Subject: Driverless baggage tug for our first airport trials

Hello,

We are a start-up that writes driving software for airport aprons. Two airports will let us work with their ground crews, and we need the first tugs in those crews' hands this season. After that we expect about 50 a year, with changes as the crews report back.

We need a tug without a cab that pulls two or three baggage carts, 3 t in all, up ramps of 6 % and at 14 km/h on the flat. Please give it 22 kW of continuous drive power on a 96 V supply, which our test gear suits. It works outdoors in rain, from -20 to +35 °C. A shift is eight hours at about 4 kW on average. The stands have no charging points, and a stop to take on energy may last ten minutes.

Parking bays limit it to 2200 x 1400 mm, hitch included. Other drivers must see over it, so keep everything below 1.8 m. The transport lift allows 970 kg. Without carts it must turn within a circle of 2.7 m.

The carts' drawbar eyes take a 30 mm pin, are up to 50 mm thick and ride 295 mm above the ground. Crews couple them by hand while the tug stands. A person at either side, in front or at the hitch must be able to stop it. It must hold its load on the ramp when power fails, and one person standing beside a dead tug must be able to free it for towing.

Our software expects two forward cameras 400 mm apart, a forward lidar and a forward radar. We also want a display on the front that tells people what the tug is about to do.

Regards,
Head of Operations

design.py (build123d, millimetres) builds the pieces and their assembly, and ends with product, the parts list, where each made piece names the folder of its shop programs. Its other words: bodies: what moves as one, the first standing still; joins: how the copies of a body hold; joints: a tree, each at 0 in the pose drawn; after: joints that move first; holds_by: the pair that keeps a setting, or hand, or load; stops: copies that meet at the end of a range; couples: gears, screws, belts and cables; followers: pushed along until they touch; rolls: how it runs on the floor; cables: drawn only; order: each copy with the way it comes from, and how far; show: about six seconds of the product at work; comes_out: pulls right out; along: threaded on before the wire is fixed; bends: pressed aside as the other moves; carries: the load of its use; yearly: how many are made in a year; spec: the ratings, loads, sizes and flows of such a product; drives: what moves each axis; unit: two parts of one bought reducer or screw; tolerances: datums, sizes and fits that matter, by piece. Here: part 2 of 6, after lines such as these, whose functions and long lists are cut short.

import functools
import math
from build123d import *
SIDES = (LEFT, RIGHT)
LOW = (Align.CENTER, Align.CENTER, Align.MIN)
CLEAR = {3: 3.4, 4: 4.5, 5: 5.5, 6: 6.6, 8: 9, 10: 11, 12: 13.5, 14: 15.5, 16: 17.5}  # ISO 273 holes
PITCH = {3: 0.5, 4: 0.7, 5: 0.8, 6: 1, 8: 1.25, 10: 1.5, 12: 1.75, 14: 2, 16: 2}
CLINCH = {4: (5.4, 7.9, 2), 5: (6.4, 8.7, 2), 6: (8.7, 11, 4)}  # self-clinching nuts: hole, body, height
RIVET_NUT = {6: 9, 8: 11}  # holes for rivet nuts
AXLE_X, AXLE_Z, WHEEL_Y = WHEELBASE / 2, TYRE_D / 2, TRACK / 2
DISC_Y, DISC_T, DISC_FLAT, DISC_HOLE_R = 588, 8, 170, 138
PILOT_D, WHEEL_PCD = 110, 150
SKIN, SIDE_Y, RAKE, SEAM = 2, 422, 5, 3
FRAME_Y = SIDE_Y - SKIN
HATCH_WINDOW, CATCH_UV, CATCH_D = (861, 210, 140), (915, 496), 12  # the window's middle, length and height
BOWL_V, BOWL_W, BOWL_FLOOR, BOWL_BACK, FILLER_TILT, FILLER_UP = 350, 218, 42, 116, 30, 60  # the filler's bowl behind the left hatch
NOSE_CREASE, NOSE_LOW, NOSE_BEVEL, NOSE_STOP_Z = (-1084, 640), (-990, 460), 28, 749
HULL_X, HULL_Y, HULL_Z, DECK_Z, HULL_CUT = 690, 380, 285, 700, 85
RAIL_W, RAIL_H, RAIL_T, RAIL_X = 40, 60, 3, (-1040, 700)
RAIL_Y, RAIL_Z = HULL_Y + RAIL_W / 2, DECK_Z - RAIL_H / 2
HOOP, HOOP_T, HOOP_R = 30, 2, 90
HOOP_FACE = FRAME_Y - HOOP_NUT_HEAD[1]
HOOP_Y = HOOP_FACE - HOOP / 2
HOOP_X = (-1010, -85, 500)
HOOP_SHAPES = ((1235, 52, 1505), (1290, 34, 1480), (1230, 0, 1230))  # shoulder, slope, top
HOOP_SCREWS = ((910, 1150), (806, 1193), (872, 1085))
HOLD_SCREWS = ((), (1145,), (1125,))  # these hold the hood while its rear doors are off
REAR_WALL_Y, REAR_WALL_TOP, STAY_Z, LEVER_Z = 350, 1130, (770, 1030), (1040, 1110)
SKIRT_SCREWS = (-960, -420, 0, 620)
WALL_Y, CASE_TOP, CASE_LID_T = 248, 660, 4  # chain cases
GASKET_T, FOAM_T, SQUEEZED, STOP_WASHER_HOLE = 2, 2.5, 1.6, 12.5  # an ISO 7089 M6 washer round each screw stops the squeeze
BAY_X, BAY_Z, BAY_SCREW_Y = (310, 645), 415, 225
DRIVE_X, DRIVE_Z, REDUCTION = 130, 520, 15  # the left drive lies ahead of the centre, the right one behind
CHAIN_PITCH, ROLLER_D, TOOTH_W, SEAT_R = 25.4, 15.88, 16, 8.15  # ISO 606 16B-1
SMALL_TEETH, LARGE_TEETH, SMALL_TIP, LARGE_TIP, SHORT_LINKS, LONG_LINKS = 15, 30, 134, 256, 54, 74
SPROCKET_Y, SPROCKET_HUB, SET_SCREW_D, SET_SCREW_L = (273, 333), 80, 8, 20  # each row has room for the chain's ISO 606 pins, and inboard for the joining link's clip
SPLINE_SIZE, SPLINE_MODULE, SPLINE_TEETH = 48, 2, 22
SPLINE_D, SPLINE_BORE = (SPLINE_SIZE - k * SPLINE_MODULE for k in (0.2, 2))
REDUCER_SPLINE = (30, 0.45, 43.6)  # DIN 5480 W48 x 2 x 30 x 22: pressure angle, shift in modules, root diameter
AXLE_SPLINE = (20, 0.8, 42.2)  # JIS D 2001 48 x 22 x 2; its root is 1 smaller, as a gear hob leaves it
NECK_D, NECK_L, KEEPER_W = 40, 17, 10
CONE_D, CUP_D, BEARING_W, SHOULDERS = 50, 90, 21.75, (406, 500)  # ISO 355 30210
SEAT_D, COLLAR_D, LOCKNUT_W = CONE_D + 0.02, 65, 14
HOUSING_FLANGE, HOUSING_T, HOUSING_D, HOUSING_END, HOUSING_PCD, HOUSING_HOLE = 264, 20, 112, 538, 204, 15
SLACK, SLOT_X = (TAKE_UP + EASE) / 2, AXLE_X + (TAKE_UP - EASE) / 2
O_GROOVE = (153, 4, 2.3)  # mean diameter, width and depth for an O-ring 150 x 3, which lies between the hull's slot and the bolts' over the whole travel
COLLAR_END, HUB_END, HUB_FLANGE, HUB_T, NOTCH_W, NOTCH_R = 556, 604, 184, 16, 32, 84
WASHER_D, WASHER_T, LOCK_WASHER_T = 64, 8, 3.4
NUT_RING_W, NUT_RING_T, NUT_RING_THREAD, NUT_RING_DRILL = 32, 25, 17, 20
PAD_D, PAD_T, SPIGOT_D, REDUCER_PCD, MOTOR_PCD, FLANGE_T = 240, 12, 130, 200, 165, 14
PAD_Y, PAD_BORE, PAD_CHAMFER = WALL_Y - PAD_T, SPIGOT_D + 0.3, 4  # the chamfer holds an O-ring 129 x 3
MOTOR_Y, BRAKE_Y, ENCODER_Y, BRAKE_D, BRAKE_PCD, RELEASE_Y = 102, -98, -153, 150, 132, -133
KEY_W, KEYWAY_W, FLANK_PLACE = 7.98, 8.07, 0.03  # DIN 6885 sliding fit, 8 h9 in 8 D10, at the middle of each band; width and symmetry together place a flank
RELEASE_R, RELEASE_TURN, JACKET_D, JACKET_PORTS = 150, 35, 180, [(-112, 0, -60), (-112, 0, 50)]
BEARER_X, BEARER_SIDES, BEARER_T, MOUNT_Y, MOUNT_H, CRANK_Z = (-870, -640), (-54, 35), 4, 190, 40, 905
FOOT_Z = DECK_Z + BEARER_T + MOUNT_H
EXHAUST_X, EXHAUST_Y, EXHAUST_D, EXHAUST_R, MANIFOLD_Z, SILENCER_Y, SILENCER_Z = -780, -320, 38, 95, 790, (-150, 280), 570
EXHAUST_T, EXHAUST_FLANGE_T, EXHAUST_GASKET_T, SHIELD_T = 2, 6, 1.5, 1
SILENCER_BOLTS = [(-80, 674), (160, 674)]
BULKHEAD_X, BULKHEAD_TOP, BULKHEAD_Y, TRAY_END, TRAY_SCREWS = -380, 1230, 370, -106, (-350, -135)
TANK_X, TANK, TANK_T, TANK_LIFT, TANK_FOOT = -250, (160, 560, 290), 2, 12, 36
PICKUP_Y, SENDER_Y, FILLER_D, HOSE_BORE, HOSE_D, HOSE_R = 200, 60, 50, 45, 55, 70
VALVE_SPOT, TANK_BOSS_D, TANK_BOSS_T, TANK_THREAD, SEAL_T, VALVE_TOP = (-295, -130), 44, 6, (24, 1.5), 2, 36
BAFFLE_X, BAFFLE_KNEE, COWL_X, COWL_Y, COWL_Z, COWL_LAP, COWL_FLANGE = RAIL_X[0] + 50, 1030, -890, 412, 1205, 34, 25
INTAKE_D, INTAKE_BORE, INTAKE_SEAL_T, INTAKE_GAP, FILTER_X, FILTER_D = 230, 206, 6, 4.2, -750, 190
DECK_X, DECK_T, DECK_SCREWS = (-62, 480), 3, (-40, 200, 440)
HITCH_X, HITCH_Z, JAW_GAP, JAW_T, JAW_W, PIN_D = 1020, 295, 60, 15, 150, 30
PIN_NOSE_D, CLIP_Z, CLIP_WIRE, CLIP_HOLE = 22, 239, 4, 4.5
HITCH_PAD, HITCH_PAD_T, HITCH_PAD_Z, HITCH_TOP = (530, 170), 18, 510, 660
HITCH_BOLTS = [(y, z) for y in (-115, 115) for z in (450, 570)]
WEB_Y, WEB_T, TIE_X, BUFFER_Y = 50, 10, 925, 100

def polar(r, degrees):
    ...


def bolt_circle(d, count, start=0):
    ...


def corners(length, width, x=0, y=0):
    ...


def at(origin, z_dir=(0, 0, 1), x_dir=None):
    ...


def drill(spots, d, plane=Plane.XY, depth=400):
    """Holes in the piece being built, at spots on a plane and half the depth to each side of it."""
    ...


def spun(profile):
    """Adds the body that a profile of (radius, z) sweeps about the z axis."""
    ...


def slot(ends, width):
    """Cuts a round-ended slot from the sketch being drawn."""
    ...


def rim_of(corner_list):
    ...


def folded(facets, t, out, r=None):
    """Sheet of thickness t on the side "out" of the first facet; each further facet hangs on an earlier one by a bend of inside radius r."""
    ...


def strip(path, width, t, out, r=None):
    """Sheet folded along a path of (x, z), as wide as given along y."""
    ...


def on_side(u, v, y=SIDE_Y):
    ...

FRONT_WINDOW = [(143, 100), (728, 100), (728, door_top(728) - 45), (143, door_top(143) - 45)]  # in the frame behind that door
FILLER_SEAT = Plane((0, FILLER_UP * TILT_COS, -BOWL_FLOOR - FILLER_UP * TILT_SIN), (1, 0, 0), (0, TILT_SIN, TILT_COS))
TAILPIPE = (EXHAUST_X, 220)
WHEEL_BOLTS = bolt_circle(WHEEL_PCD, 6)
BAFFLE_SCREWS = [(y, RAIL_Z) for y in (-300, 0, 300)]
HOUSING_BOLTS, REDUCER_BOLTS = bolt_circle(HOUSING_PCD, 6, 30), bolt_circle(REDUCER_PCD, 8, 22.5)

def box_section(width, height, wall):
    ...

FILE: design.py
def make_rail():
    """Its side holes go through both walls, so that one rail serves left and right."""
    with BuildPart() as rail:
        extrude(Plane.YZ.offset(RAIL_X[0]) * box_section(RAIL_W, RAIL_H, RAIL_T), RAIL_X[1] - RAIL_X[0])
        top = Plane.XY.offset(RAIL_H / 2)
        drill([(x, 0) for x in SKIRT_SCREWS], RIVET_NUT[6], Plane.XZ)
        drill([(x, 0) for x in TRAY_SCREWS + DECK_SCREWS], RIVET_NUT[6], top, 20)
        drill([(x, 0) for x in BEARER_X], RIVET_NUT[8], top, 20)
    return rail.part


def make_nose_tube():
    with BuildPart() as tube:
        extrude(Plane.YZ * box_section(RAIL_W, RAIL_H, RAIL_T), HULL_Y, both=True)
        drill([(y, 0) for y, _ in BAFFLE_SCREWS], RIVET_NUT[6], Plane.XZ.offset(RAIL_W / 2), 20)
    return tube.part


def make_bay_tube():
    with BuildPart() as tube:
        extrude(Plane.YZ * box_section(HOOP, HOOP, HOOP_T), WALL_Y, both=True)
        drill([(side * BAY_SCREW_Y, 0) for side in SIDES], RIVET_NUT[8], Plane.XY.offset(HOOP / 2), 20)
    return tube.part


def hoop_path(k):
    """A hoop's centre line as (y, z), from the left foot to the right one."""
    shoulder, slope, top = HOOP_SHAPES[k]
    half = [(HOOP_Y, DECK_Z), (HOOP_Y, shoulder)]
    if slope:
        half.append((HOOP_Y - (top - shoulder) / math.tan(math.radians(slope)), top))
    return [(-y, z) for y, z in half] + half[::-1]


def hoop_holes(k):
    """The faces of a hoop's rivet nuts, as point and outward way: for the hood, the release lever and the rear wall."""
    hood = [((0, side * HOOP_FACE, z), (0, side, 0)) for side in SIDES for z in HOOP_SCREWS[k] + HOLD_SCREWS[k]]
    return hood + ([], [((0, HOOP_FACE - HOOP, z), (0, -1, 0)) for z in LEVER_Z], [((HOOP / 2, side * HOOP_Y, z), (1, 0, 0)) for side in SIDES for z in STAY_Z])[k]


def hoop(k):
    with BuildPart() as bow:
        with BuildLine(Plane.YZ) as path:
            FilletPolyline(*hoop_path(k), radius=HOOP_R)
        sweep(Pos(0, -HOOP_Y, DECK_Z) * box_section(HOOP, HOOP, HOOP_T), path.wire())
        for point, way in hoop_holes(k):
            drill([(0, 0)], RIVET_NUT[6], Plane(point, z_dir=way), 20)
    return bow.part


def make_front_hoop():
    return hoop(0)


def make_middle_hoop():
    return hoop(1)


def make_rear_hoop():
    return hoop(2)


# ---------------------------------------------------------------- hitch

HITCH_FACE = HULL_X + HITCH_PAD_T + JAW_T
JAW_Z = (HITCH_Z - JAW_GAP / 2 - JAW_T, HITCH_Z + JAW_GAP / 2)


def make_hitch_pad():
    with BuildPart() as pad:
        with BuildSketch():
            with Locations((0, HITCH_PAD_Z)):
                RectangleRounded(*HITCH_PAD, 20)
        extrude(amount=HITCH_PAD_T)
        drill(HITCH_BOLTS, 16)
    return pad.part


def make_hitch_plate():
    half = [(JAW_W / 2 + 10, JAW_Z[0]), (JAW_W / 2 + 10, 350), (150, 415), (150, 605), (JAW_W / 2, HITCH_TOP)]
    with BuildPart() as plate:
        with BuildSketch() as outline:
            Polygon(*half, *[(-y, z) for y, z in half[::-1]], align=None)
            fillet(outline.vertices(), 8)
        extrude(amount=JAW_T)
        drill(HITCH_BOLTS, CLEAR[16])
    return plate.part


def make_jaw():
    with BuildPart() as jaw:
        with BuildSketch():
            with BuildLine():
                Polyline((0, 55), (-70, JAW_W / 2), (HITCH_FACE - HITCH_X, JAW_W / 2), (HITCH_FACE - HITCH_X, -JAW_W / 2), (-70, -JAW_W / 2), (0, -55))
                ThreePointArc((0, -55), (30, 0), (0, 55))
            make_face()
        extrude(amount=JAW_T)
        drill([(0, 0)], PIN_D + 1)
    return jaw.part


def make_hitch_web():
    foot = JAW_Z[1] + JAW_T
    with BuildPart() as web:
        with BuildSketch() as outline:
            Polygon((HITCH_FACE, foot), (TIE_X + JAW_T, foot), (870, 420), (870, HITCH_TOP - 10), (HITCH_FACE, HITCH_TOP - 10), align=None)
            fillet([v for v in outline.vertices() if v.X == 870], 25)
            slot(((785, 420), (785, 580)), 70)
        extrude(amount=WEB_T)
    return web.part


def make_jaw_tie():
    with BuildPart() as tie:
        with BuildSketch():
            RectangleRounded(2 * BUFFER_Y + 60, JAW_GAP, 12)
        extrude(amount=JAW_T)
        drill([(side * BUFFER_Y, 0) for side in SIDES], 10)
    return tie.part


PIN_TIP, PIN_SEAT = CLIP_Z - 12, JAW_Z[1] + JAW_T
PIN_PROFILE = [(PIN_NOSE_D / 2 - 2, PIN_TIP), (PIN_NOSE_D / 2, PIN_TIP + 4), (PIN_NOSE_D / 2, CLIP_Z + 4), (PIN_D / 2, JAW_Z[0]), (PIN_D / 2, PIN_SEAT), (23, PIN_SEAT), (24, PIN_SEAT + 1),
               (24, PIN_SEAT + 9), (23, PIN_SEAT + 10), (10, PIN_SEAT + 10), (10, PIN_SEAT + 40), (19, PIN_SEAT + 40), (20, PIN_SEAT + 41), (20, PIN_SEAT + 50), (18, PIN_SEAT + 52)]


def make_hitch_pin():
    with BuildPart() as pin:
        spun([(0, PIN_TIP), *PIN_PROFILE, (0, PIN_PROFILE[-1][1])])
        drill([(0, CLIP_Z)], CLIP_HOLE, Plane.XZ)
    return pin.part


def make_spring_clip():
    """The straight leg lies in the pin's cross hole, and the bowed one is sprung round the pin."""
    bow = ((PIN_NOSE_D + CLIP_WIRE) / 2 - 0.35) * math.sqrt(2)
    with BuildPart() as clip:
        with BuildLine() as wire:
            FilletPolyline((0, 28), (0, -56), (18, -56), (18, -39), (5, 5 - bow), (bow, 0), (6, bow - 6), (16, 25), radius=6)
        with BuildSketch(Plane.XZ.offset(-28)):
            Circle(CLIP_WIRE / 2)
        sweep(path=wire.wire())
    return clip.part


# ---------------------------------------------------------------- drive

CONE_Y = (SHOULDERS[0] - BEARING_W, SHOULDERS[1] + BEARING_W)
AXLE_START, HUB_BACK, KEEPER_Y, THREAD_Y = SPROCKET_Y[0] - 1, DISC_Y - HUB_T, sum(SPROCKET_Y) / 2, SPROCKET_Y[1] + NECK_L
RELIEF_Y, RELIEF_D, WAIST_D, ROOT_EASE = (CONE_Y[0] + 0.25, CONE_Y[0] + 3.25), 47.5, 49, 0.8
END_THREAD, END_DRILL, CENTRE_D, HUB_CENTRE_D = 32, 40, 18, 8


def flank(form, r, play=0):
    """Half the angle that a spline tooth spans at radius r."""
    pitch_r, pressure = SPLINE_MODULE * SPLINE_TEETH / 2, math.radians(form[0])
    involute = lambda a: math.tan(a) - a
    return math.degrees(math.pi / (2 * SPLINE_TEETH) + form[1] * SPLINE_MODULE * math.tan(pressure) / pitch_r + involute(pressure) - involute(math.acos(pitch_r * math.cos(pressure) / r)) + play / r)


def spline_section(form, root, tip, play=0):
    step = 360 / SPLINE_TEETH
    with BuildSketch() as section:
        with BuildLine():
            for a in (k * step for k in range(SPLINE_TEETH)):
                for way in (-1, 1):
                    ThreePointArc(*[polar(r, a + way * flank(form, r, play)) for r in (root, (root + tip) / 2, tip)])
                ThreePointArc(*[polar(tip, a + way * flank(form, tip, play)) for way in (-1, 0, 1)])
                ThreePointArc(*[polar(root, a + b) for b in (flank(form, root, play), step / 2, step - flank(form, root, play))])
        make_face()
    return section.sketch


def chamfered_bore(start, end):
    """A splined hub's bore with its lead-ins, as the end of a turned profile, from end back to start."""
    r = SPLINE_BORE / 2
    return [(r + 1, end), (r, end - 1), (r, start + 1), (r + 1, start)]


def neck(start, length):
    r = NECK_D / 2
    return [(r + ROOT_EASE, start), (r, start + ROOT_EASE), (r, start + length - ROOT_EASE), (r + ROOT_EASE, start + length)]


SHANK_PROFILE = [(SPLINE_D / 2 - 1, AXLE_START), (SPLINE_D / 2, AXLE_START + 1), (SPLINE_D / 2, KEEPER_Y - KEEPER_W / 2), *neck(KEEPER_Y - KEEPER_W / 2, KEEPER_W), (SPLINE_D / 2, KEEPER_Y + KEEPER_W / 2),
                 (SPLINE_D / 2, SPROCKET_Y[1]), *neck(SPROCKET_Y[1], NECK_L), (SPLINE_D / 2, THREAD_Y), (CONE_D / 2, THREAD_Y + (CONE_D - SPLINE_D) / 2),
                 (CONE_D / 2, RELIEF_Y[0]), (RELIEF_D / 2, RELIEF_Y[0]), (RELIEF_D / 2, RELIEF_Y[1]),
                 (SEAT_D / 2, RELIEF_Y[1]), (SEAT_D / 2, SHOULDERS[0]), (WAIST_D / 2, SHOULDERS[0] + 2), (WAIST_D / 2, SHOULDERS[1] - 2), (SEAT_D / 2, SHOULDERS[1]),
                 (SEAT_D / 2, CONE_Y[1] - ROOT_EASE), (SEAT_D / 2 + ROOT_EASE, CONE_Y[1]), (COLLAR_D / 2 - 1, CONE_Y[1]), (COLLAR_D / 2, CONE_Y[1] + 3),
                 (COLLAR_D / 2, COLLAR_END), (COLLAR_D / 2 + HUB_BACK - COLLAR_END, HUB_BACK)]
HUB_PROFILE = [(HUB_FLANGE / 2, HUB_BACK), (HUB_FLANGE / 2, DISC_Y - 1), (HUB_FLANGE / 2 - 1, DISC_Y), (PILOT_D / 2, DISC_Y), (PILOT_D / 2, HUB_END - 2), (PILOT_D / 2 - 2, HUB_END)]
CENTRE_DEPTH = HUB_CENTRE_D / 2 / math.tan(math.radians(30))
HUB_CENTRE, SHANK_CENTRE = [(HUB_CENTRE_D / 2, HUB_END), (0, HUB_END - CENTRE_DEPTH)], [(0, AXLE_START + CENTRE_DEPTH), (HUB_CENTRE_D / 2, AXLE_START)]


def end_hole(z, way):
    """A tapped M16 centre hole in a shaft's end, as part of a turned profile from the face inward."""
    return [(CENTRE_D / 2, z), (8, z + way * (CENTRE_D / 2 - 8) / math.tan(math.radians(30))), (8, z + way * END_THREAD), (7, z + way * END_THREAD), (7, z + way * END_DRILL), (0, z + way * (END_DRILL + 7 * math.tan(math.radians(31))))]


def cut_spline(form, start, end):
    with BuildSketch(Plane.XY.offset(start)) as gaps:
        Circle(SPLINE_D / 2 + 1)
        add(spline_section(form, form[2] / 2, SPLINE_D / 2), mode=Mode.SUBTRACT)
    extrude(gaps.sketch, end - start, mode=Mode.SUBTRACT)


def make_axle():
    """One with its wheel flange, whose notches let a socket through to the housing's bolts. Thread M50 x 1.5 for the locknut; the neck lets the hob run out.
    The sprocket's set screw stands in the groove of the spline, so the whole unit draws out of the chain case once that screw is eased."""
    with BuildPart() as axle:
        spun(SHANK_CENTRE + SHANK_PROFILE + HUB_PROFILE + HUB_CENTRE)
        cut_spline(AXLE_SPLINE, AXLE_START, SPROCKET_Y[1])
        with BuildSketch(Plane.XY.offset(HUB_BACK)):
            with PolarLocations(NOTCH_R + NOTCH_W / 2, 6, 30):
                SlotCenterToCenter(NOTCH_W, NOTCH_W)
        extrude(amount=HUB_T, mode=Mode.SUBTRACT)
        drill(WHEEL_BOLTS, 14, Plane.XY.offset(DISC_Y), 2 * HUB_T)
    return axle.part


CUP_SEAT = CUP_D - 0.02
HOUSING_OUTSIDE = [(HOUSING_FLANGE / 2 - 1, HULL_Y), (HOUSING_FLANGE / 2, HULL_Y + 1), (HOUSING_FLANGE / 2, HULL_Y + HOUSING_T), (HOUSING_D / 2 + 4, HULL_Y + HOUSING_T),
                   (HOUSING_D / 2, HULL_Y + HOUSING_T + 8), (HOUSING_D / 2, HOUSING_END - 1), (HOUSING_D / 2 - 1, HOUSING_END)]
HOUSING_INSIDE = [(CUP_SEAT / 2 + 1, HOUSING_END), (CUP_SEAT / 2, HOUSING_END - 2), (CUP_SEAT / 2, SHOULDERS[1]), (40, SHOULDERS[1]),
                  (40, SHOULDERS[0]), (CUP_SEAT / 2, SHOULDERS[0]), (CUP_SEAT / 2, HULL_Y + 2), (CUP_SEAT / 2 + 1, HULL_Y)]


def make_axle_housing():
    """It slides on its slots to tension the chain."""
    d, width, depth = O_GROOVE
    with BuildPart() as housing:
        spun(HOUSING_OUTSIDE + HOUSING_INSIDE)
        with BuildSketch(Plane.XY.offset(HULL_Y)):
            Circle((d + width) / 2)
            Circle((d - width) / 2, mode=Mode.SUBTRACT)
        extrude(amount=depth, mode=Mode.SUBTRACT)
        with BuildSketch(Plane.XY.offset(HULL_Y)):
            with Locations(*HOUSING_BOLTS):
                SlotCenterToCenter(2 * SLACK, HOUSING_HOLE)
        extrude(amount=HOUSING_T, mode=Mode.SUBTRACT)
    return housing.part


def nut_ring_blank():
    with BuildPart() as blank:
        Cylinder((HOUSING_PCD + NUT_RING_W) / 2, NUT_RING_T, align=LOW)
        drill([(0, 0)], HOUSING_PCD - NUT_RING_W)
    return blank.part


def make_nut_ring():
    """Seal-welded inside the hull's side, round its rim and its bore. Its holes are blind, so that no oil reaches the bolts."""
    core = (14 - PITCH[14]) / 2
    tapped = ring([(0, 0), (7, 0), (7, -NUT_RING_THREAD), (core, -NUT_RING_THREAD), (core, -NUT_RING_DRILL), (0, -NUT_RING_DRILL - core * math.tan(math.radians(31)))])
    with BuildPart() as nut:
        add(nut_ring_blank())
        with Locations(*[(x, y, NUT_RING_T) for x, y in HOUSING_BOLTS]):
            add(tapped, mode=Mode.SUBTRACT)
    return nut.part


def pitch_radius(teeth):
    return CHAIN_PITCH / 2 / math.sin(math.pi / teeth)


def cut_teeth(teeth, tip):
    """ISO 606 gaps, midway between the standard's narrowest and widest: a roller seat, and two flanks that run on from it."""
    seat, half = Vector(pitch_radius(teeth), 0), (130 - 90 / teeth) / 2
    flank_r = ROLLER_D * (0.12 * (teeth + 2) + 0.008 * (teeth ** 2 + 180)) / 2
    pivot = seat + Vector(*polar(SEAT_R + flank_r, 180 - half))
    run = math.degrees((tip / 2 - seat.X + SEAT_R) / flank_r)
    upper = [pivot + Vector(*polar(flank_r, run * f - half)) for f in (0, 0.5, 1)]
    lower = [Vector(p.X, -p.Y) for p in upper]
    with BuildSketch() as gap:
        with BuildLine():
            ThreePointArc(*lower)
            ThreePointArc(lower[0], (seat.X - SEAT_R, 0), upper[0])
            ThreePointArc(*upper)
            Polyline(upper[-1], (tip / 2 + 10, 0), lower[-1])
        make_face()
    with BuildSketch(Plane.XY.offset(SPROCKET_Y[0])) as gaps:
        with PolarLocations(0, teeth):
            add(gap.sketch)
    extrude(gaps.sketch, SPROCKET_Y[1] - SPROCKET_Y[0], mode=Mode.SUBTRACT)


def tooth_row(tip, z):
    """A row of teeth in a turned profile, eased at the tips."""
    return [(tip / 2 - 8, z), (tip / 2, z + 2), (tip / 2, z + TOOTH_W - 2), (tip / 2 - 8, z + TOOTH_W)]


AXLE_SPROCKET_OUTSIDE = tooth_row(LARGE_TIP, SPROCKET_Y[0]) + [(SPROCKET_HUB / 2 + 3, SPROCKET_Y[0] + TOOTH_W), (SPROCKET_HUB / 2, SPROCKET_Y[0] + TOOTH_W + 3), (SPROCKET_HUB / 2, SPROCKET_Y[1] - 1), (SPROCKET_HUB / 2 - 1, SPROCKET_Y[1])]
DRIVE_SPROCKET_OUTSIDE = tooth_row(SMALL_TIP, SPROCKET_Y[0]) + [(48, SPROCKET_Y[0] + TOOTH_W), (46, SPROCKET_Y[0] + TOOTH_W + 2), (46, SPROCKET_Y[1] - TOOTH_W - 2), (48, SPROCKET_Y[1] - TOOTH_W)] + tooth_row(SMALL_TIP, SPROCKET_Y[1] - TOOTH_W)


def sprocket(outside, teeth, tip, form):
    with BuildPart() as wheel:
        spun(outside + chamfered_bore(*SPROCKET_Y))
        cut_teeth(teeth, tip)
        extrude(Plane.XY.offset(SPROCKET_Y[0]) * spline_section(form, SPLINE_BORE / 2 - 0.1, SPLINE_SIZE / 2, 0.05), SPROCKET_Y[1] - SPROCKET_Y[0], mode=Mode.SUBTRACT)
    return wheel.part


def make_axle_sprocket():
    with BuildPart() as wheel:
        add(sprocket(AXLE_SPROCKET_OUTSIDE, LARGE_TEETH, LARGE_TIP, AXLE_SPLINE))
        peg(SET_SCREW_D, (0, 0, KEEPER_Y), (SPROCKET_HUB / 2 + 1, 0, KEEPER_Y), Mode.SUBTRACT)
    return wheel.part


def make_drive_sprocket():
    return sprocket(DRIVE_SPROCKET_OUTSIDE, SMALL_TEETH, SMALL_TIP, REDUCER_SPLINE)


CONE_SETBACK = 1.75
SPACER_Y, SPACER_R = (SHOULDERS[0] - CONE_SETBACK, SHOULDERS[1] + CONE_SETBACK), (CONE_D / 2 + 0.2, 29)  # its ends lie inside the cages of the 30210
SPACER_OUTSIDE = [(SPACER_R[1] - 0.5, SPACER_Y[0]), (SPACER_R[1], SPACER_Y[0] + 0.5), (SPACER_R[1], SPACER_Y[1] - 0.5), (SPACER_R[1] - 0.5, SPACER_Y[1])]
SPACER_INSIDE = [(SPACER_R[0] + 0.5, SPACER_Y[1]), (SPACER_R[0], SPACER_Y[1] - 0.5), (SPACER_R[0], SPACER_Y[0] + 0.5), (SPACER_R[0] + 0.5, SPACER_Y[0])]


def make_axle_spacer():
    """It lies between the cones, and is ground to leave its unit 0.03 to 0.05 of end float; the locknut clamps cones and spacer hard against the collar."""
    with BuildPart() as spacer:
        spun(SPACER_OUTSIDE + SPACER_INSIDE)
    return spacer.part


def make_end_washer():
    with BuildPart() as washer:
        Cylinder(WASHER_D / 2, WASHER_T, align=LOW)
        drill([(0, 0)], CLEAR[16])
    return washer.part


def chain_run(links):
    """The rollers of a left chain about the drive shaft, and the angle at which one sits on the axle sprocket."""
    far = Vector((DRIVE_X - AXLE_X) if links == SHORT_LINKS else (DRIVE_X + AXLE_X), AXLE_Z - DRIVE_Z)
    r1, r2, step1, step2 = pitch_radius(SMALL_TEETH), pitch_radius(LARGE_TEETH), 360 / SMALL_TEETH, 360 / LARGE_TEETH
    heading, spread = math.degrees(math.atan2(far.Y, far.X)), math.degrees(math.acos((r1 - r2) / far.length))
    on, off = heading + spread, heading + 360 - spread
    small, large = (off - on) / step1, 2 * spread / step2
    span = (links - small - large) / 2
    rim = lambda r, a: Vector(*polar(r, a))
    between = lambda a, b, f: a + (b - a) * f
    first, rollers = (-on % step1) / step1, []
    for s in (first + k for k in range(links)):
        if s < small:
            rollers.append(rim(r1, on + s * step1))
        elif s < small + span:
            rollers.append(between(rim(r1, off), far + rim(r2, off), (s - small) / span))
        elif s < small + span + large:
            rollers.append(far + rim(r2, off + (s - small - span) * step2))
        else:
            rollers.append(between(far + rim(r2, on), rim(r1, on), (s - links + span) / span))
    return rollers, (off + (first - small - span) * step2) % step2


def chain(links):
    rollers = chain_run(links)[0]
    with BuildPart() as loop:
        for k, (near, t) in enumerate(((8.6, 4), (12.6, 3))):
            with BuildSketch(Plane.XY.offset(near), Plane.XY.offset(-near - t)):
                for a, b in rim_of(rollers)[k::2]:
                    SlotCenterPoint((a + b) / 2, b, 21 - 2 * k)
            extrude(amount=t, clean=False)
        with Locations(*rollers):
            Cylinder(ROLLER_D / 2, 17.2)
    return loop.part


def make_short_chain():
    return chain(SHORT_LINKS)


def make_long_chain():
    return chain(LONG_LINKS)


def ring(profile):
    with BuildPart() as part:
        spun(profile)
    return part.part


def make_bearing_cup():
    return ring([(37, 0), (CUP_D / 2 - 1, 0), (CUP_D / 2, 1), (CUP_D / 2, 17), (41.5, 17)])


def make_bearing_cone():
    return ring([(CONE_D / 2, CONE_SETBACK), (37.43, CONE_SETBACK), (41.47, 17), (35, 19), (35, BEARING_W), (CONE_D / 2 + 1, BEARING_W), (CONE_D / 2, BEARING_W - 1)])


def make_hub_seal():
    return ring([(COLLAR_D / 2, 2), (36, 2), (36, 8), (42, 8), (42, 0), (CUP_D / 2 + 0.15, 0), (CUP_D / 2 + 0.15, 10), (COLLAR_D / 2, 10)])


def make_locknut():
    with BuildPart() as nut:
        spun([(CONE_D / 2, 0), (35, 0), (35, 10), (31, LOCKNUT_W), (CONE_D / 2, LOCKNUT_W)])
        with PolarLocations(35, 4):
            Box(5, 6, 30, mode=Mode.SUBTRACT)
    return nut.part


MOTOR_BOLTS, BRAKE_SCREWS, ENCODER_SCREWS = bolt_circle(MOTOR_PCD, 4, 45), bolt_circle(BRAKE_PCD, 3, 60), bolt_circle(68, 2, 90)


def rod(d, start, end, mode=Mode.ADD, spots=((0, 0),)):
    with Locations(*[(x, y, min(start, end)) for x, y in spots]):
        Cylinder(d / 2, abs(end - start), align=LOW, mode=mode)


def block(low, high, round_by=0, mode=Mode.ADD):
    with BuildSketch(Plane.XY.offset(low[2])) as outline:
        with Locations(low[:2]):
            Rectangle(high[0] - low[0], high[1] - low[1], align=Align.MIN)
        if round_by:
            fillet(outline.vertices(), round_by)
    extrude(outline.sketch, high[2] - low[2], mode=mode)


def peg(d, start, end, mode=Mode.ADD):
    way = Vector(end) - Vector(start)
    with Locations(at(start, way)):
        Cylinder(d / 2, way.length, align=LOW, mode=mode)


def make_reducer_case():
    """Its input face takes an IEC 60072 flange FF165."""
    with BuildPart() as case:
        rod(SPIGOT_D - 0.04, PAD_Y, WALL_Y - 2)
        chamfer(case.edges().sort_by(Axis.Z)[-1], 1)
        rod(226, PAD_Y - FLANGE_T, PAD_Y)
        rod(160, 150, PAD_Y)
        rod(138, MOTOR_Y, 150)
        block((-75, -75, MOTOR_Y), (75, 75, MOTOR_Y + FLANGE_T), 12)
        for d, start, end in ((SPIGOT_D, MOTOR_Y, MOTOR_Y + 4), (50.1, MOTOR_Y, 160), (80.2, 129.9, 146.1), (130, 160, 226), (55.1, 226, WALL_Y)):
            rod(d, start, end, Mode.SUBTRACT)
        rod(CLEAR[10], 200, WALL_Y, Mode.SUBTRACT, REDUCER_BOLTS)
        rod(10, MOTOR_Y, MOTOR_Y + FLANGE_T, Mode.SUBTRACT, MOTOR_BOLTS)
    return case.part


def make_reducer_output():
    end = SPROCKET_Y[1] - 1
    with BuildPart() as shaft:
        spun([(0, 200), (20.1, 200), (20.1, 160.1), (64, 160.1), (64, 225.9), (27.5, 225.9), (27.5, SPROCKET_Y[0]), (SPLINE_D / 2, SPROCKET_Y[0]), (SPLINE_D / 2, end - 1), (SPLINE_D / 2 - 1, end)] + end_hole(end, -1))
        cut_spline(REDUCER_SPLINE, SPROCKET_Y[0], end)
    return shaft.part


def make_reducer_input():
    with BuildPart() as sun:
        spun([(15, MOTOR_Y + 5), (25, MOTOR_Y + 5), (25, 130), (40, 130), (40, 146), (25, 146), (25, 160), (20, 160), (20, 199.9), (0, 199.9), (0, MOTOR_Y + 52), (14, MOTOR_Y + 52), (14, MOTOR_Y + 6)])
        block((0, -KEYWAY_W / 2, MOTOR_Y), (17.3, KEYWAY_W / 2, MOTOR_Y + 52), mode=Mode.SUBTRACT)
    return sun.part


MOTOR_PLUG = (122, -45, 45)


def make_motor_stator():
    """Its barrel is a water jacket, with two hose ports below."""
    with BuildPart() as motor:
        rod(SPIGOT_D - 0.04, MOTOR_Y, MOTOR_Y + 3.5)
        block((-75, -75, MOTOR_Y - FLANGE_T), (75, 75, MOTOR_Y), 12)
        with BuildSketch(Plane.XY.offset(BRAKE_Y)):
            Circle(JACKET_D / 2)
            with Locations(*MOTOR_BOLTS):
                Circle(11, mode=Mode.SUBTRACT)
            with PolarLocations(MOTOR_PCD / 2 + 15, 4, 45):
                Rectangle(30, 34, mode=Mode.SUBTRACT)
        extrude(amount=MOTOR_Y - FLANGE_T - BRAKE_Y)
        block((80, -35, 10), (145, 35, 80), 6)
        peg(32, (MOTOR_PLUG[0], 0, MOTOR_PLUG[2]), MOTOR_PLUG)
        for port in JACKET_PORTS:
            peg(14, (0, 0, port[2]), port)
        rod(28.1, BRAKE_Y, MOTOR_Y + 4, Mode.SUBTRACT)
        rod(92, BRAKE_Y + 22, MOTOR_Y - 22, Mode.SUBTRACT)
        rod(CLEAR[10], MOTOR_Y - FLANGE_T, MOTOR_Y, Mode.SUBTRACT, MOTOR_BOLTS)
        rod(6, BRAKE_Y, BRAKE_Y + 16, Mode.SUBTRACT, BRAKE_SCREWS)
    return motor.part


def make_motor_rotor():
    with BuildPart() as rotor:
        spun([(0, ENCODER_Y + 1), (11, ENCODER_Y + 1), (11.99, ENCODER_Y + 2), (11.99, BRAKE_Y), (14, BRAKE_Y), (14, BRAKE_Y + 22.1), (45, BRAKE_Y + 22.1), (45, MOTOR_Y - 22.1),
              (14, MOTOR_Y - 22.1), (14, MOTOR_Y), (13.99, MOTOR_Y + 4), (13.99, MOTOR_Y + 49), (13, MOTOR_Y + 50), (0, MOTOR_Y + 50)])
        block((0, -KEY_W / 2, MOTOR_Y + 8), (17, KEY_W / 2, MOTOR_Y + 46))  # DIN 6885 keys
        block((0, -KEY_W / 2, BRAKE_Y - 22), (15, KEY_W / 2, BRAKE_Y - 2))
    return rotor.part


def make_brake():
    with BuildPart() as brake:
        rod(BRAKE_D, ENCODER_Y, BRAKE_Y)
        block((70, -12, RELEASE_Y - 12), (90, 12, RELEASE_Y + 12), 3)
        peg(12, (0, 0, RELEASE_Y), (*polar(RELEASE_R + 10, RELEASE_TURN), RELEASE_Y))  # release lever, and the abutment of its cable
        with Locations(Rot(0, 0, RELEASE_TURN) * Pos(0, 0, BRAKE_Y - 1)):
            Box(RELEASE_R + 12, 24, 6, align=(Align.MIN, Align.CENTER, Align.MAX))
        rod(7.5, BRAKE_Y - 7, BRAKE_Y, Mode.SUBTRACT, [polar(RELEASE_R, RELEASE_TURN)])
        rod(118, BRAKE_Y - 24, BRAKE_Y - 3, Mode.SUBTRACT)
        rod(36, ENCODER_Y, BRAKE_Y, Mode.SUBTRACT)
        rod(CLEAR[6], ENCODER_Y, BRAKE_Y, Mode.SUBTRACT, BRAKE_SCREWS)
        rod(4, ENCODER_Y, ENCODER_Y + 10, Mode.SUBTRACT, ENCODER_SCREWS)
    return brake.part

def make_brake_disc():
    with BuildPart() as disc:
        spun([(12, BRAKE_Y - 23.9), (24, BRAKE_Y - 23.9), (24, BRAKE_Y - 14), (57, BRAKE_Y - 14), (57, BRAKE_Y - 3.1), (12, BRAKE_Y - 3.1)])
        block((0, -KEYWAY_W / 2, BRAKE_Y - 25), (15.3, KEYWAY_W / 2, BRAKE_Y), mode=Mode.SUBTRACT)
    return disc.part


LEVER_FACE, LEVER_EAR, LEVER_OFF, PIVOT_Z, LEVER_FOOT = HOOP_FACE - HOOP, 4, 48, 1150, -130
LEVER_AT = at((HOOP_X[1], LEVER_FACE - LEVER_OFF, PIVOT_Z), (0, -1, 0), (1, 0, 0))  # about the pivot: aft, up, inboard
HANDLE_REST, HANDLE_SWING, HANDLE_L, HANDLE_D, CAM_R, CAM_FLAT = 150, 45, 180, 14, 30, 25
LIMIT_X, LIMIT_W, LIMIT_SEAT_T, LIMIT_SCREWS, PLUNGER_D, PLUNGER_TRAVEL = (40, 100), 30, 6, [(66, -10), (66, 10)], 10, 6
LEVER_CABLES = [tuple((LEVER_AT * Pos(x, LEVER_FOOT)).position) for x in (-9, 9)]


def make_release_lever():
    """The lever's housing, on the middle hoop behind the right hatch, with a seat for its switch."""
    low, high = (z - PIVOT_Z for z in LEVER_Z)
    half = LIMIT_W / 2
    ends = [polar(2 * CAM_R, HANDLE_REST + swing) for swing in (0, HANDLE_SWING)]
    with BuildPart() as lever:
        block((-15, low - 12, -LEVER_OFF), (15, high + 12, LEVER_EAR - LEVER_OFF))
        block((-15, low + 16, -LEVER_OFF), (15, high - 16, 0))
        block((-20, LEVER_FOOT, -half), (20, 0, half), 4)
        rod(2 * CAM_R + 16, -half, half)
        block((0, -half - 2, -half - LIMIT_SEAT_T), (LIMIT_X[1], half + 2, -half), 4)
        with BuildSketch():
            Circle(CAM_R + 0.3)
            Polygon((0, 0), *ends, align=None)
            for end in ends:
                SlotCenterPoint(Vector(end) / 2, end, HANDLE_D)
        extrude(amount=8.1, both=True, mode=Mode.SUBTRACT)
        peg(PLUNGER_D + 2, (0, 0, 0), (LIMIT_X[0], 0, 0), Mode.SUBTRACT)
        rod(9.9, -half, half)
        drill([(0, low), (0, high)], CLEAR[6])
        drill([(0, low), (0, high)], 14, depth=LIMIT_W)
        drill(LIMIT_SCREWS, 4)
    return lever.part


def make_release_handle():
    """Pressed down over centre, it pulls both brakes open for towing. Its cam forces the switch open in the first third of the swing, while the cables are still slack."""
    along = lambda r: (*polar(r, HANDLE_REST), 0)
    with BuildPart() as handle:
        rod(2 * CAM_R, -8, 8)
        block((CAM_FLAT, -CAM_R, -8), (CAM_R, CAM_R, 8), mode=Mode.SUBTRACT)
        peg(HANDLE_D, along(0), along(HANDLE_L))
        peg(24, along(HANDLE_L / 2), along(HANDLE_L))
        drill([(0, 0)], 10)
    return handle.part


def make_lever_switch():
    """EN 50047 body. Its contacts lie in the stop chain, so the tug can't be driven with its brakes pulled open."""
    (front, back), half = LIMIT_X, LIMIT_W / 2
    with BuildPart() as switch:
        block((front, -half, -half), (back, half, half), 3)
        peg(14, (back, 0, 0), (back + 12, 0, 0))
        peg(PLUNGER_D + 0.1, (front, 0, 0), (front + 14, 0, 0), Mode.SUBTRACT)
        peg(PLUNGER_D + 2.1, (front + 14, 0, 0), (front + 16 + PLUNGER_TRAVEL, 0, 0), Mode.SUBTRACT)
        drill(LIMIT_SCREWS, CLEAR[4])
    return switch.part


def make_switch_plunger():
    with BuildPart() as plunger:
        peg(PLUNGER_D, (CAM_FLAT, 0, 0), (LIMIT_X[0] + 14, 0, 0))
        peg(PLUNGER_D + 2, (LIMIT_X[0] + 14, 0, 0), (LIMIT_X[0] + 16, 0, 0))
    return plunger.part


def make_encoder():
    """It reads a magnet in the end of the motor's shaft."""
    with BuildPart() as encoder:
        rod(80, ENCODER_Y - 4, ENCODER_Y)
        rod(54, ENCODER_Y - 28, ENCODER_Y)
        peg(14, (0, 0, ENCODER_Y - 17), (42, 0, ENCODER_Y - 17))
        rod(CLEAR[4], ENCODER_Y - 4, ENCODER_Y, Mode.SUBTRACT, ENCODER_SCREWS)
    return encoder.part


# ---------------------------------------------------------------- generator set, exhaust and tank

MOUNTS = [(x, side * MOUNT_Y) for x in BEARER_X for side in SIDES]
MANIFOLD_BOLTS = [(EXHAUST_X + dx, EXHAUST_Y) for dx in (-36, 36)]
ENGINE_FACE, GENERATOR_D, GENERATOR_T, GENERATOR_SCREWS = Plane((-610, 0, CRANK_Z), (0, 1, 0), (1, 0, 0)), 270, 20, corners(214, 124)
STARTER_STUD, EARTH_STUD, FUEL_INLET, GENERATOR_PLUG = (-668, 190, 835), (-562, 50, 770), (-640, 0, 1100), (-500, -60, 1055)
ENGINE_PLUG, IGNITION_PLUG, SENDER_PLUG, RECTIFIER_PLUG = (-525, 58, 1030), (-500, 58, 1060), (-475, 58, 1030), (-470, -25, 1090)  # on the set's controller
BEARER_LIP, COWL_BACK = 44, BEARER_X[1] + BEARER_SIDES[1] + BEARER_T
COWL_AT = Plane((COWL_BACK, 0, 0), (0, 1, 0), (1, 0, 0))
COWL_FEET, COWL_SCREWS = [(y, DECK_Z + 30) for y in (-340, -170, 170, 340)], [(COWL_X + 20, y) for y in (-330, -130, 130, 330)]
COWL_WAYS = [STARTER_STUD[1:], FUEL_INLET[1:]]
COWL_FOOT, CLOSER_W, CLOSER_FEET, COWL_PLAY = DECK_Z + 12, 314, [(side * 90, DECK_Z + 30) for side in SIDES], 8  # the set rocks on its mounts within that play
GENERATOR_HOLE, FILTER_HOLE = GENERATOR_D + 2 * COWL_PLAY, FILTER_D + 2 * COWL_PLAY
STRIP_W, SEAL_PRESS, BULB_PRESS, SEAL_LIP, FLAP_T, FLAP_LAP = 14, 0.3, 1.2, 8, 3, 24
SHIELD_Y, SHIELD_W, SHIELD_WING, SHIELD_Z, SHIELD_ARM, SHIELD_TAB = -368, 96, (22, 28), (708, 785, 1130), (750, 778), 32
SHIELD_TOP_SCREWS, SHIELD_ARM_SCREW = [(EXHAUST_X + dx, SHIELD_Y - 18) for dx in (-30, 30)], (SHIELD_Y - 18, sum(SHIELD_ARM) / 2)
TANK_Z = DECK_Z + SKIN + TANK_T + TANK_LIFT
TANK_TOP = TANK_Z + TANK[2] + TANK_T
BOWL_AT = Plane(on_side(HATCH_WINDOW[0], BOWL_V, -FRAME_Y), (polar(1, RAKE)[0], 0, -polar(1, RAKE)[1]), (0, -1, 0)).location
FILLER_AT, FILLER_L, SPIGOT_L, HOSE_LEG, HOSE_GAP = BOWL_AT * FILLER_SEAT.location, 25, 55, 135, 15
HOSE_KNEE = (FILLER_AT * Pos(0, 0, -HOSE_LEG)).position
NECK_AT = Pos(HOSE_KNEE.X, HOSE_KNEE.Y, TANK_TOP)
TANK_BOSSES, FITTING_Z = [(TANK_X, SENDER_Y), VALVE_SPOT], TANK_TOP + TANK_BOSS_T + SQUEEZED
TANK_SCREWS = corners(110, TANK[1] + TANK_FOOT + 8, TANK_X)
BULKHEAD_AT = Plane((BULKHEAD_X, 0, 0), (0, 1, 0), (1, 0, 0))
FEED_WAY = (270, 1075)
BULKHEAD_WAYS = [(side * 318, z) for side in SIDES for z in (960, 1020)] + [(PICKUP_Y, 1100), FEED_WAY]
RECTIFIER_SCREWS, GROMMET_HOLE = corners(170, 120, -255, 815), 40


def make_engine_bearer():
    """The rear one lies on the hull's front wall, and shuts the hot room off from the hull."""
    front, back = BEARER_SIDES
    with BuildPart() as bearer:
        add(strip([(front, BEARER_LIP), (front, BEARER_T), (back, BEARER_T), (back, BEARER_LIP)], 2 * FRAME_Y - 4, BEARER_T, (-1, 0, 0)))
        drill([(0, side * MOUNT_Y) for side in SIDES], CLEAR[10])
        drill([(0, side * RAIL_Y) for side in SIDES], CLEAR[8])
        drill([(y, z - DECK_Z) for y, z in COWL_FEET + CLOSER_FEET], CLINCH[6][0], Plane.YZ.offset(back), 20)
    return bearer.part


def make_engine_mount():
    with BuildPart() as mount:
        spun([(0, 14), (5, 14), (5, 0), (25, 0), (25, 4), (21, MOUNT_H / 2), (25, MOUNT_H - 4), (25, MOUNT_H), (5, MOUNT_H), (5, MOUNT_H - 14), (0, MOUNT_H - 14)])
    return mount.part


def make_engine():
    with BuildPart() as engine:
        block((-890, -140, FOOT_Z + 6), (-610, 140, 1000), 25)
        for x in BEARER_X:
            block((x - 25, -MOUNT_Y - 25, FOOT_Z), (x + 25, MOUNT_Y + 25, FOOT_Z + 10), 10)
        peg(300, (-950, 0, CRANK_Z), (-880, 0, CRANK_Z))  # fan shroud
        mouth = (BAFFLE_X + SKIN + INTAKE_GAP, 0, CRANK_Z)
        peg(INTAKE_D, mouth, (-950, 0, CRANK_Z))
        peg(INTAKE_BORE, mouth, (-950, 0, CRANK_Z), Mode.SUBTRACT)
        for side in SIDES:
            bank = Plane((-750, 0, CRANK_Z), (1, 0, 0), (0, side, 1))
            for size, start, height in [(104, 100, 200), (120, 290, 45)] + [(136, 176 + 14 * k, 5) for k in range(8)]:
                with BuildSketch(bank.offset(start)):
                    RectangleRounded(size, size, 20)
                extrude(amount=height)
        rod(70, 990, COWL_Z - 10, spots=[(FILTER_X, 0)])  # throttle body, and the air filter in the cool air above the cowl
        rod(FILTER_D, COWL_Z - 10, COWL_Z + 75, spots=[(FILTER_X, 0)])
        peg(12, (-750, 0, FUEL_INLET[2]), FUEL_INLET)
        peg(76, (-810, 170, 835), (-680, 170, 835))  # starter
        peg(12, (-700, *STARTER_STUD[1:]), STARTER_STUD)
        peg(44, (EXHAUST_X, -200, 1060), (EXHAUST_X, EXHAUST_Y - 25, 1060))  # manifold and its bellows
        peg(36, (-840, -215, 1060), (-840, 215, 1060))  # crossover from the right bank
        for side in SIDES:
            peg(34, (-856, side * 190, 1060), (-790, side * 190, 1060))
        rod(40, MANIFOLD_Z, 1060, spots=[(EXHAUST_X, EXHAUST_Y)])
        for k in range(8):
            rod(52, 860 + 14 * k, 867 + 14 * k, spots=[(EXHAUST_X, EXHAUST_Y)])
        block((EXHAUST_X - 50, EXHAUST_Y - 28, MANIFOLD_Z), (EXHAUST_X + 50, EXHAUST_Y + 28, MANIFOLD_Z + 12), 12)
        rod(35, MANIFOLD_Z, 1050, Mode.SUBTRACT, [(EXHAUST_X, EXHAUST_Y)])
        rod(8, MANIFOLD_Z, MANIFOLD_Z + 12, Mode.SUBTRACT, MANIFOLD_BOLTS)
        rod(CLEAR[10], FOOT_Z, FOOT_Z + 10, Mode.SUBTRACT, MOUNTS)
        drill(GENERATOR_SCREWS, 8, ENGINE_FACE, 40)
    return engine.part


def make_generator():
    with BuildPart() as generator:
        with BuildSketch(ENGINE_FACE.offset(GENERATOR_T)):
            Circle(115)
            with PolarLocations(120, 30):
                Rectangle(20, 6)
        extrude(amount=160)
        with Locations(ENGINE_FACE):
            Cylinder(GENERATOR_D / 2, GENERATOR_T, align=LOW)
        drill(GENERATOR_SCREWS, CLEAR[8], ENGINE_FACE, 2 * GENERATOR_T)
        peg(200, (-430, 0, CRANK_Z), (-412, 0, CRANK_Z))
        block((-545, -48, 1005), (-455, 48, 1080), 8)  # terminals and the set's controller
        peg(40, (-500, 0, GENERATOR_PLUG[2]), GENERATOR_PLUG)
        for x, y, z in (ENGINE_PLUG, IGNITION_PLUG, SENDER_PLUG):
            peg(16, (x, 0, z), (x, y, z))
        rod(16, 1070, RECTIFIER_PLUG[2], spots=[RECTIFIER_PLUG[:2]])
        rod(12, EARTH_STUD[2], CRANK_Z, spots=[EARTH_STUD[:2]])
    return generator.part


def make_air_baffle():
    """Front wall of the engine's hot room. Sensors and display stay in the cool air ahead of it, which the engine's blower draws through its hole."""
    x, y, floor, step = BAFFLE_X, COWL_Y, NOSE_LOW[1] + 6, DECK_Z + 6
    half = [(HULL_Y - 2, floor), (HULL_Y - 2, step), (y, step), (y, BAFFLE_KNEE)]
    folds = [(x, BAFFLE_KNEE), (COWL_X, COWL_Z), (COWL_X + COWL_LAP, COWL_Z)]
    facets = [[(x, v, z) for v, z in half + [(-v, z) for v, z in half[::-1]]]]
    facets += [[(a[0], -w, a[1]), (a[0], w, a[1]), (b[0], w, b[1]), (b[0], -w, b[1])] for a, b, w in zip(folds, folds[1:], (y, y - 4))]
    for s in SIDES:
        for start, end in (((x, step), folds[0]), folds[:2]):
            a, b = (Vector(u, s * y, z) for u, z in (start, end))
            way = (b - a).normalized()
            a, b, inward = a + way * 6 * (start == folds[0]), b - way * 10, Vector(way.Z, 0, -way.X) * COWL_FLANGE
            facets.append([a, b, b + inward, a + inward])
    with BuildPart() as baffle:
        add(folded(facets, SKIN, (1, 0, 0)))
        drill([(0, CRANK_Z)], INTAKE_BORE, Plane.YZ.offset(x), 10)
        drill(BAFFLE_SCREWS, CLEAR[6], Plane.YZ.offset(x), 10)
        drill(COWL_SCREWS, CLINCH[6][0], Plane.XY.offset(COWL_Z), 10)
        drill([(FILTER_X, 0)], FILTER_HOLE + 2 * SEAL_LIP + 4, Plane.XY.offset(COWL_Z), 10)
    return baffle.part


def make_intake_seal():
    return washer(INTAKE_BORE, INTAKE_D + 2, INTAKE_SEAL_T)


def make_engine_cowl():
    """Lid and rear wall of the hot room, whose air leaves by the front doors' vents and the nose's floor. Generator and air filter stand outside it."""
    x, y, z, front, foot = COWL_BACK, COWL_Y - SKIN, COWL_Z, COWL_X + 6, COWL_FOOT
    facets = [[(x, -y, foot), (x, y, foot), (x, y, z), (x, -y, z)], [(x, -y, z), (x, y, z), (front, y, z), (front, -y, z)]]
    for s in SIDES:
        facets += [[(x, s * y, DECK_Z + BEARER_LIP + 4), (x, s * y, z - COWL_FLANGE - 2), (x - COWL_FLANGE, s * y, z - COWL_FLANGE - 2), (x - COWL_FLANGE, s * y, DECK_Z + BEARER_LIP + 4)],
                   [(x - 8, s * y, z), (COWL_X + COWL_LAP + 4, s * y, z), (COWL_X + COWL_LAP + 4, s * y, z - COWL_FLANGE), (x - 8, s * y, z - COWL_FLANGE)]]
    with BuildPart() as cowl:
        add(folded(facets, SKIN, (1, 0, 0)))
        with BuildSketch(COWL_AT):
            with Locations((0, CRANK_Z)):
                Circle(GENERATOR_HOLE / 2)
                Rectangle(CLOSER_W + 2, CRANK_Z - foot, align=(Align.CENTER, Align.MAX))
        extrude(amount=SKIN, mode=Mode.SUBTRACT)
        drill(COWL_FEET, CLEAR[6], COWL_AT, 10)
        drill(COWL_WAYS, GROMMET_HOLE, COWL_AT, 10)
        drill(COWL_SCREWS, CLEAR[6], Plane.XY.offset(z), 10)
        drill([(FILTER_X, 0)], FILTER_HOLE, Plane.XY.offset(z), 10)
        drill(SHIELD_TOP_SCREWS, CLINCH[6][0], Plane.XY.offset(z), 10)
        drill([SHIELD_ARM_SCREW], CLINCH[6][0], COWL_AT, 10)
    return cowl.part


def make_cowl_closer():
    """Fills the slot by which the cowl is lowered over the generator."""
    with BuildPart() as closer:
        with BuildSketch():
            with Locations((0, COWL_FOOT)):
                RectangleRounded(CLOSER_W, CRANK_Z - 1 - COWL_FOOT, 2, align=(Align.CENTER, Align.MIN))
        extrude(amount=SKIN)
        drill([(0, CRANK_Z)], GENERATOR_HOLE)
        drill(CLOSER_FEET, CLEAR[6])
    return closer.part


def edge_seal(d):
    """It grips the edge of a hole in the cowl, and its hollow bulb bears on the round body of diameter d that passes through."""
    r, edge = d / 2 - BULB_PRESS, d / 2 + COWL_PLAY
    return ring([(r, -1), (r + 2, -3), (edge + SEAL_LIP, -3), (edge + SEAL_LIP, 0.1), (edge, 0.1), (edge, SKIN - 0.1), (edge + SEAL_LIP, SKIN - 0.1), (edge + SEAL_LIP, SKIN + 3), (r + 2, SKIN + 3), (r, SKIN + 1)])


@functools.cache
def make_right_strip():
    """A hollow strip along the flanges of baffle and cowl, as the skirt, the side frame and the front door squeeze it."""
    inset = STRIP_W / 2 + 2
    path = [(BAFFLE_X + inset, DECK_Z), (BAFFLE_X + inset, BAFFLE_KNEE - 2), (COWL_X + 5, COWL_Z - inset), (COWL_BACK - inset, COWL_Z - inset), (COWL_BACK - inset, DECK_Z + BEARER_LIP)]
    flange = Plane.XZ.offset(-COWL_Y)
    with BuildSketch() as band:
        with BuildLine():
            FilletPolyline(*path, radius=20)
        trace(line_width=STRIP_W)
    with BuildPart() as seal:
        extrude(flange * band.sketch, FRAME_Y + SEAL_PRESS - COWL_Y, dir=(0, 1, 0))
        with BuildSketch(flange):
            Polygon(*[on_side(u, v)[::2] for u, v in FRONT_WINDOW], align=None)
            add(band.sketch, mode=Mode.INTERSECT)
        extrude(amount=SIDE_Y + SEAL_PRESS - COWL_Y, dir=(0, 1, 0))
    return seal.part


def make_left_strip():
    with BuildPart() as seal:
        add(mirror(make_right_strip(), Plane.XZ, mode=Mode.PRIVATE))
    return seal.part


def make_baffle_flap():
    """Carries the baffle on below the rails, out to the skirts and the nose's floor."""
    floor, top, inner = NOSE_LOW[1] - SEAL_PRESS, DECK_Z - RAIL_H, HULL_Y - FLAP_LAP
    half = [(HULL_Y + SEAL_PRESS, floor), (FRAME_Y + SEAL_PRESS, top), (inner, top), (inner, floor + 6 + FLAP_LAP)]
    with BuildPart() as flap:
        with BuildSketch():
            Polygon(*half, *[(-y, z) for y, z in half[::-1]], align=None)
        extrude(amount=FLAP_T)
    return flap.part


def make_riser_shield():
    """Bright sheet between the exhaust's riser and the left door, washed on both faces by the engine's air. It hangs from the cowl's lid, and an arm steadies it from the rear wall."""
    front, back, y, (foot, low, high) = EXHAUST_X - SHIELD_W / 2, EXHAUST_X + SHIELD_W / 2, SHIELD_Y, SHIELD_Z
    outline = [(front, foot), (back, foot), (back, SHIELD_ARM[0]), (COWL_BACK, SHIELD_ARM[0]), (COWL_BACK, SHIELD_ARM[1]), (back, SHIELD_ARM[1]), (back, COWL_Z), (front, COWL_Z)]
    tab = lambda a, b: [(a[0], y, a[1]), (b[0], y, b[1]), (b[0], y - SHIELD_TAB, b[1]), (a[0], y - SHIELD_TAB, a[1])]
    facets = [[(x, y, z) for x, z in outline], tab(*outline[3:5]), tab((back - 4, COWL_Z), (front + 4, COWL_Z))]
    for x, way in ((front, -1), (back, 1)):
        tip = (x + way * SHIELD_WING[0], y + SHIELD_WING[1])
        facets.append([(x, y, low), (x, y, high), (*tip, high), (*tip, low)])
    with BuildPart() as shield:
        add(folded(facets, SHIELD_T, (0, -1, 0), 2))
        drill(SHIELD_TOP_SCREWS, CLEAR[6], Plane.XY.offset(COWL_Z), 10)
        drill([SHIELD_ARM_SCREW], CLEAR[6], COWL_AT, 10)
    return shield.part


EXHAUST_FACE = MANIFOLD_Z - EXHAUST_GASKET_T
EXHAUST_PATH = [(EXHAUST_X, EXHAUST_Y, EXHAUST_FACE - 2), (EXHAUST_X, EXHAUST_Y, SILENCER_Z), (EXHAUST_X, SILENCER_Y[0] + 10, SILENCER_Z)]


def make_exhaust_pipe():
    with BuildPart() as pipe:
        with BuildLine() as path:
            FilletPolyline(*EXHAUST_PATH, radius=EXHAUST_R)
        with BuildSketch(Plane(EXHAUST_PATH[0])):
            Circle(EXHAUST_D / 2)
            Circle(EXHAUST_D / 2 - EXHAUST_T, mode=Mode.SUBTRACT)
        sweep(path=path.wire())
    return pipe.part


def port_plate(t):
    with BuildPart() as flange:
        with BuildSketch():
            with Locations((EXHAUST_X, EXHAUST_Y)):
                RectangleRounded(100, 56, 12)
        extrude(amount=t)
        drill([(EXHAUST_X, EXHAUST_Y)], EXHAUST_D + 0.4)
        drill(MANIFOLD_BOLTS, CLEAR[8])
    return flange.part


def make_exhaust_flange():
    return port_plate(EXHAUST_FLANGE_T)


def make_exhaust_gasket():
    return port_plate(EXHAUST_GASKET_T)


def make_silencer():
    on_axis = lambda y: (EXHAUST_X, y, SILENCER_Z)
    with BuildPart() as can:
        peg(130, on_axis(SILENCER_Y[0]), on_axis(SILENCER_Y[1]))
        rod(42, NOSE_LOW[1] + 4, SILENCER_Z, spots=[TAILPIPE])
        for y, z in SILENCER_BOLTS:
            block((EXHAUST_X, y - 20, SILENCER_Z - 2), (-HULL_X, y + 20, SILENCER_Z + 2))
            block((-HULL_X - 4, y - 20, SILENCER_Z), (-HULL_X, y + 20, z + 16))
        peg(126, on_axis(SILENCER_Y[0] + 2), on_axis(SILENCER_Y[1] - 2), Mode.SUBTRACT)
        peg(EXHAUST_D + 0.3, on_axis(SILENCER_Y[0]), on_axis(0), Mode.SUBTRACT)
        rod(38, NOSE_LOW[1], SILENCER_Z, Mode.SUBTRACT, [TAILPIPE])
        drill(SILENCER_BOLTS, CLEAR[8], Plane.YZ.offset(-HULL_X), 20)
    return can.part


def make_heat_shield():
    x = -HULL_X - 4
    with BuildPart() as shield:
        add(strip([(x, 692), (x, 652), (-862, 652), (-862, 520)], 560, SHIELD_T, (-1, 0, 0), 2))
        drill(SILENCER_BOLTS, CLEAR[8], Plane.YZ.offset(x), 20)
    return shield.part


def make_bulkhead():
    """Wall between engine and tank; its foot is the tank's tray."""
    x, z, y, edge = BULKHEAD_X, DECK_Z + SKIN, BULKHEAD_Y, FRAME_Y - 2
    facets = [[(x, -edge, z), (TRAY_END, -edge, z), (TRAY_END, edge, z), (x, edge, z)],
              [(x, -y, z), (x, y, z), (x, y, BULKHEAD_TOP), (x, -y, BULKHEAD_TOP)],
              [(TRAY_END, -y, z), (TRAY_END, y, z), (TRAY_END, y, z + 25), (TRAY_END, -y, z + 25)]]
    facets += [[(x, s * y, z + 3), (x + 130, s * y, z + 3), (x + 130, s * y, z + 20), (x + 22, s * y, 900), (x + 22, s * y, BULKHEAD_TOP), (x, s * y, BULKHEAD_TOP)] for s in SIDES]
    with BuildPart() as bulkhead:
        add(folded(facets, SKIN, (0, 0, -1)))
        floor = Plane.XY.offset(z)
        drill([(x, side * RAIL_Y) for x in TRAY_SCREWS for side in SIDES], CLEAR[6], floor, 5)
        drill(TANK_SCREWS, CLINCH[6][0], floor, 5)
        drill(BULKHEAD_WAYS, GROMMET_HOLE, BULKHEAD_AT, 5)
        drill(RECTIFIER_SCREWS, CLINCH[6][0], BULKHEAD_AT, 5)
    return bulkhead.part


def make_tank_shell():
    length, width, height = TANK
    with BuildPart() as shell:
        add(strip([(-length / 2, height), (-length / 2, 0), (length / 2, 0)], width, TANK_T, (-1, 0, 0)))
    return shell.part
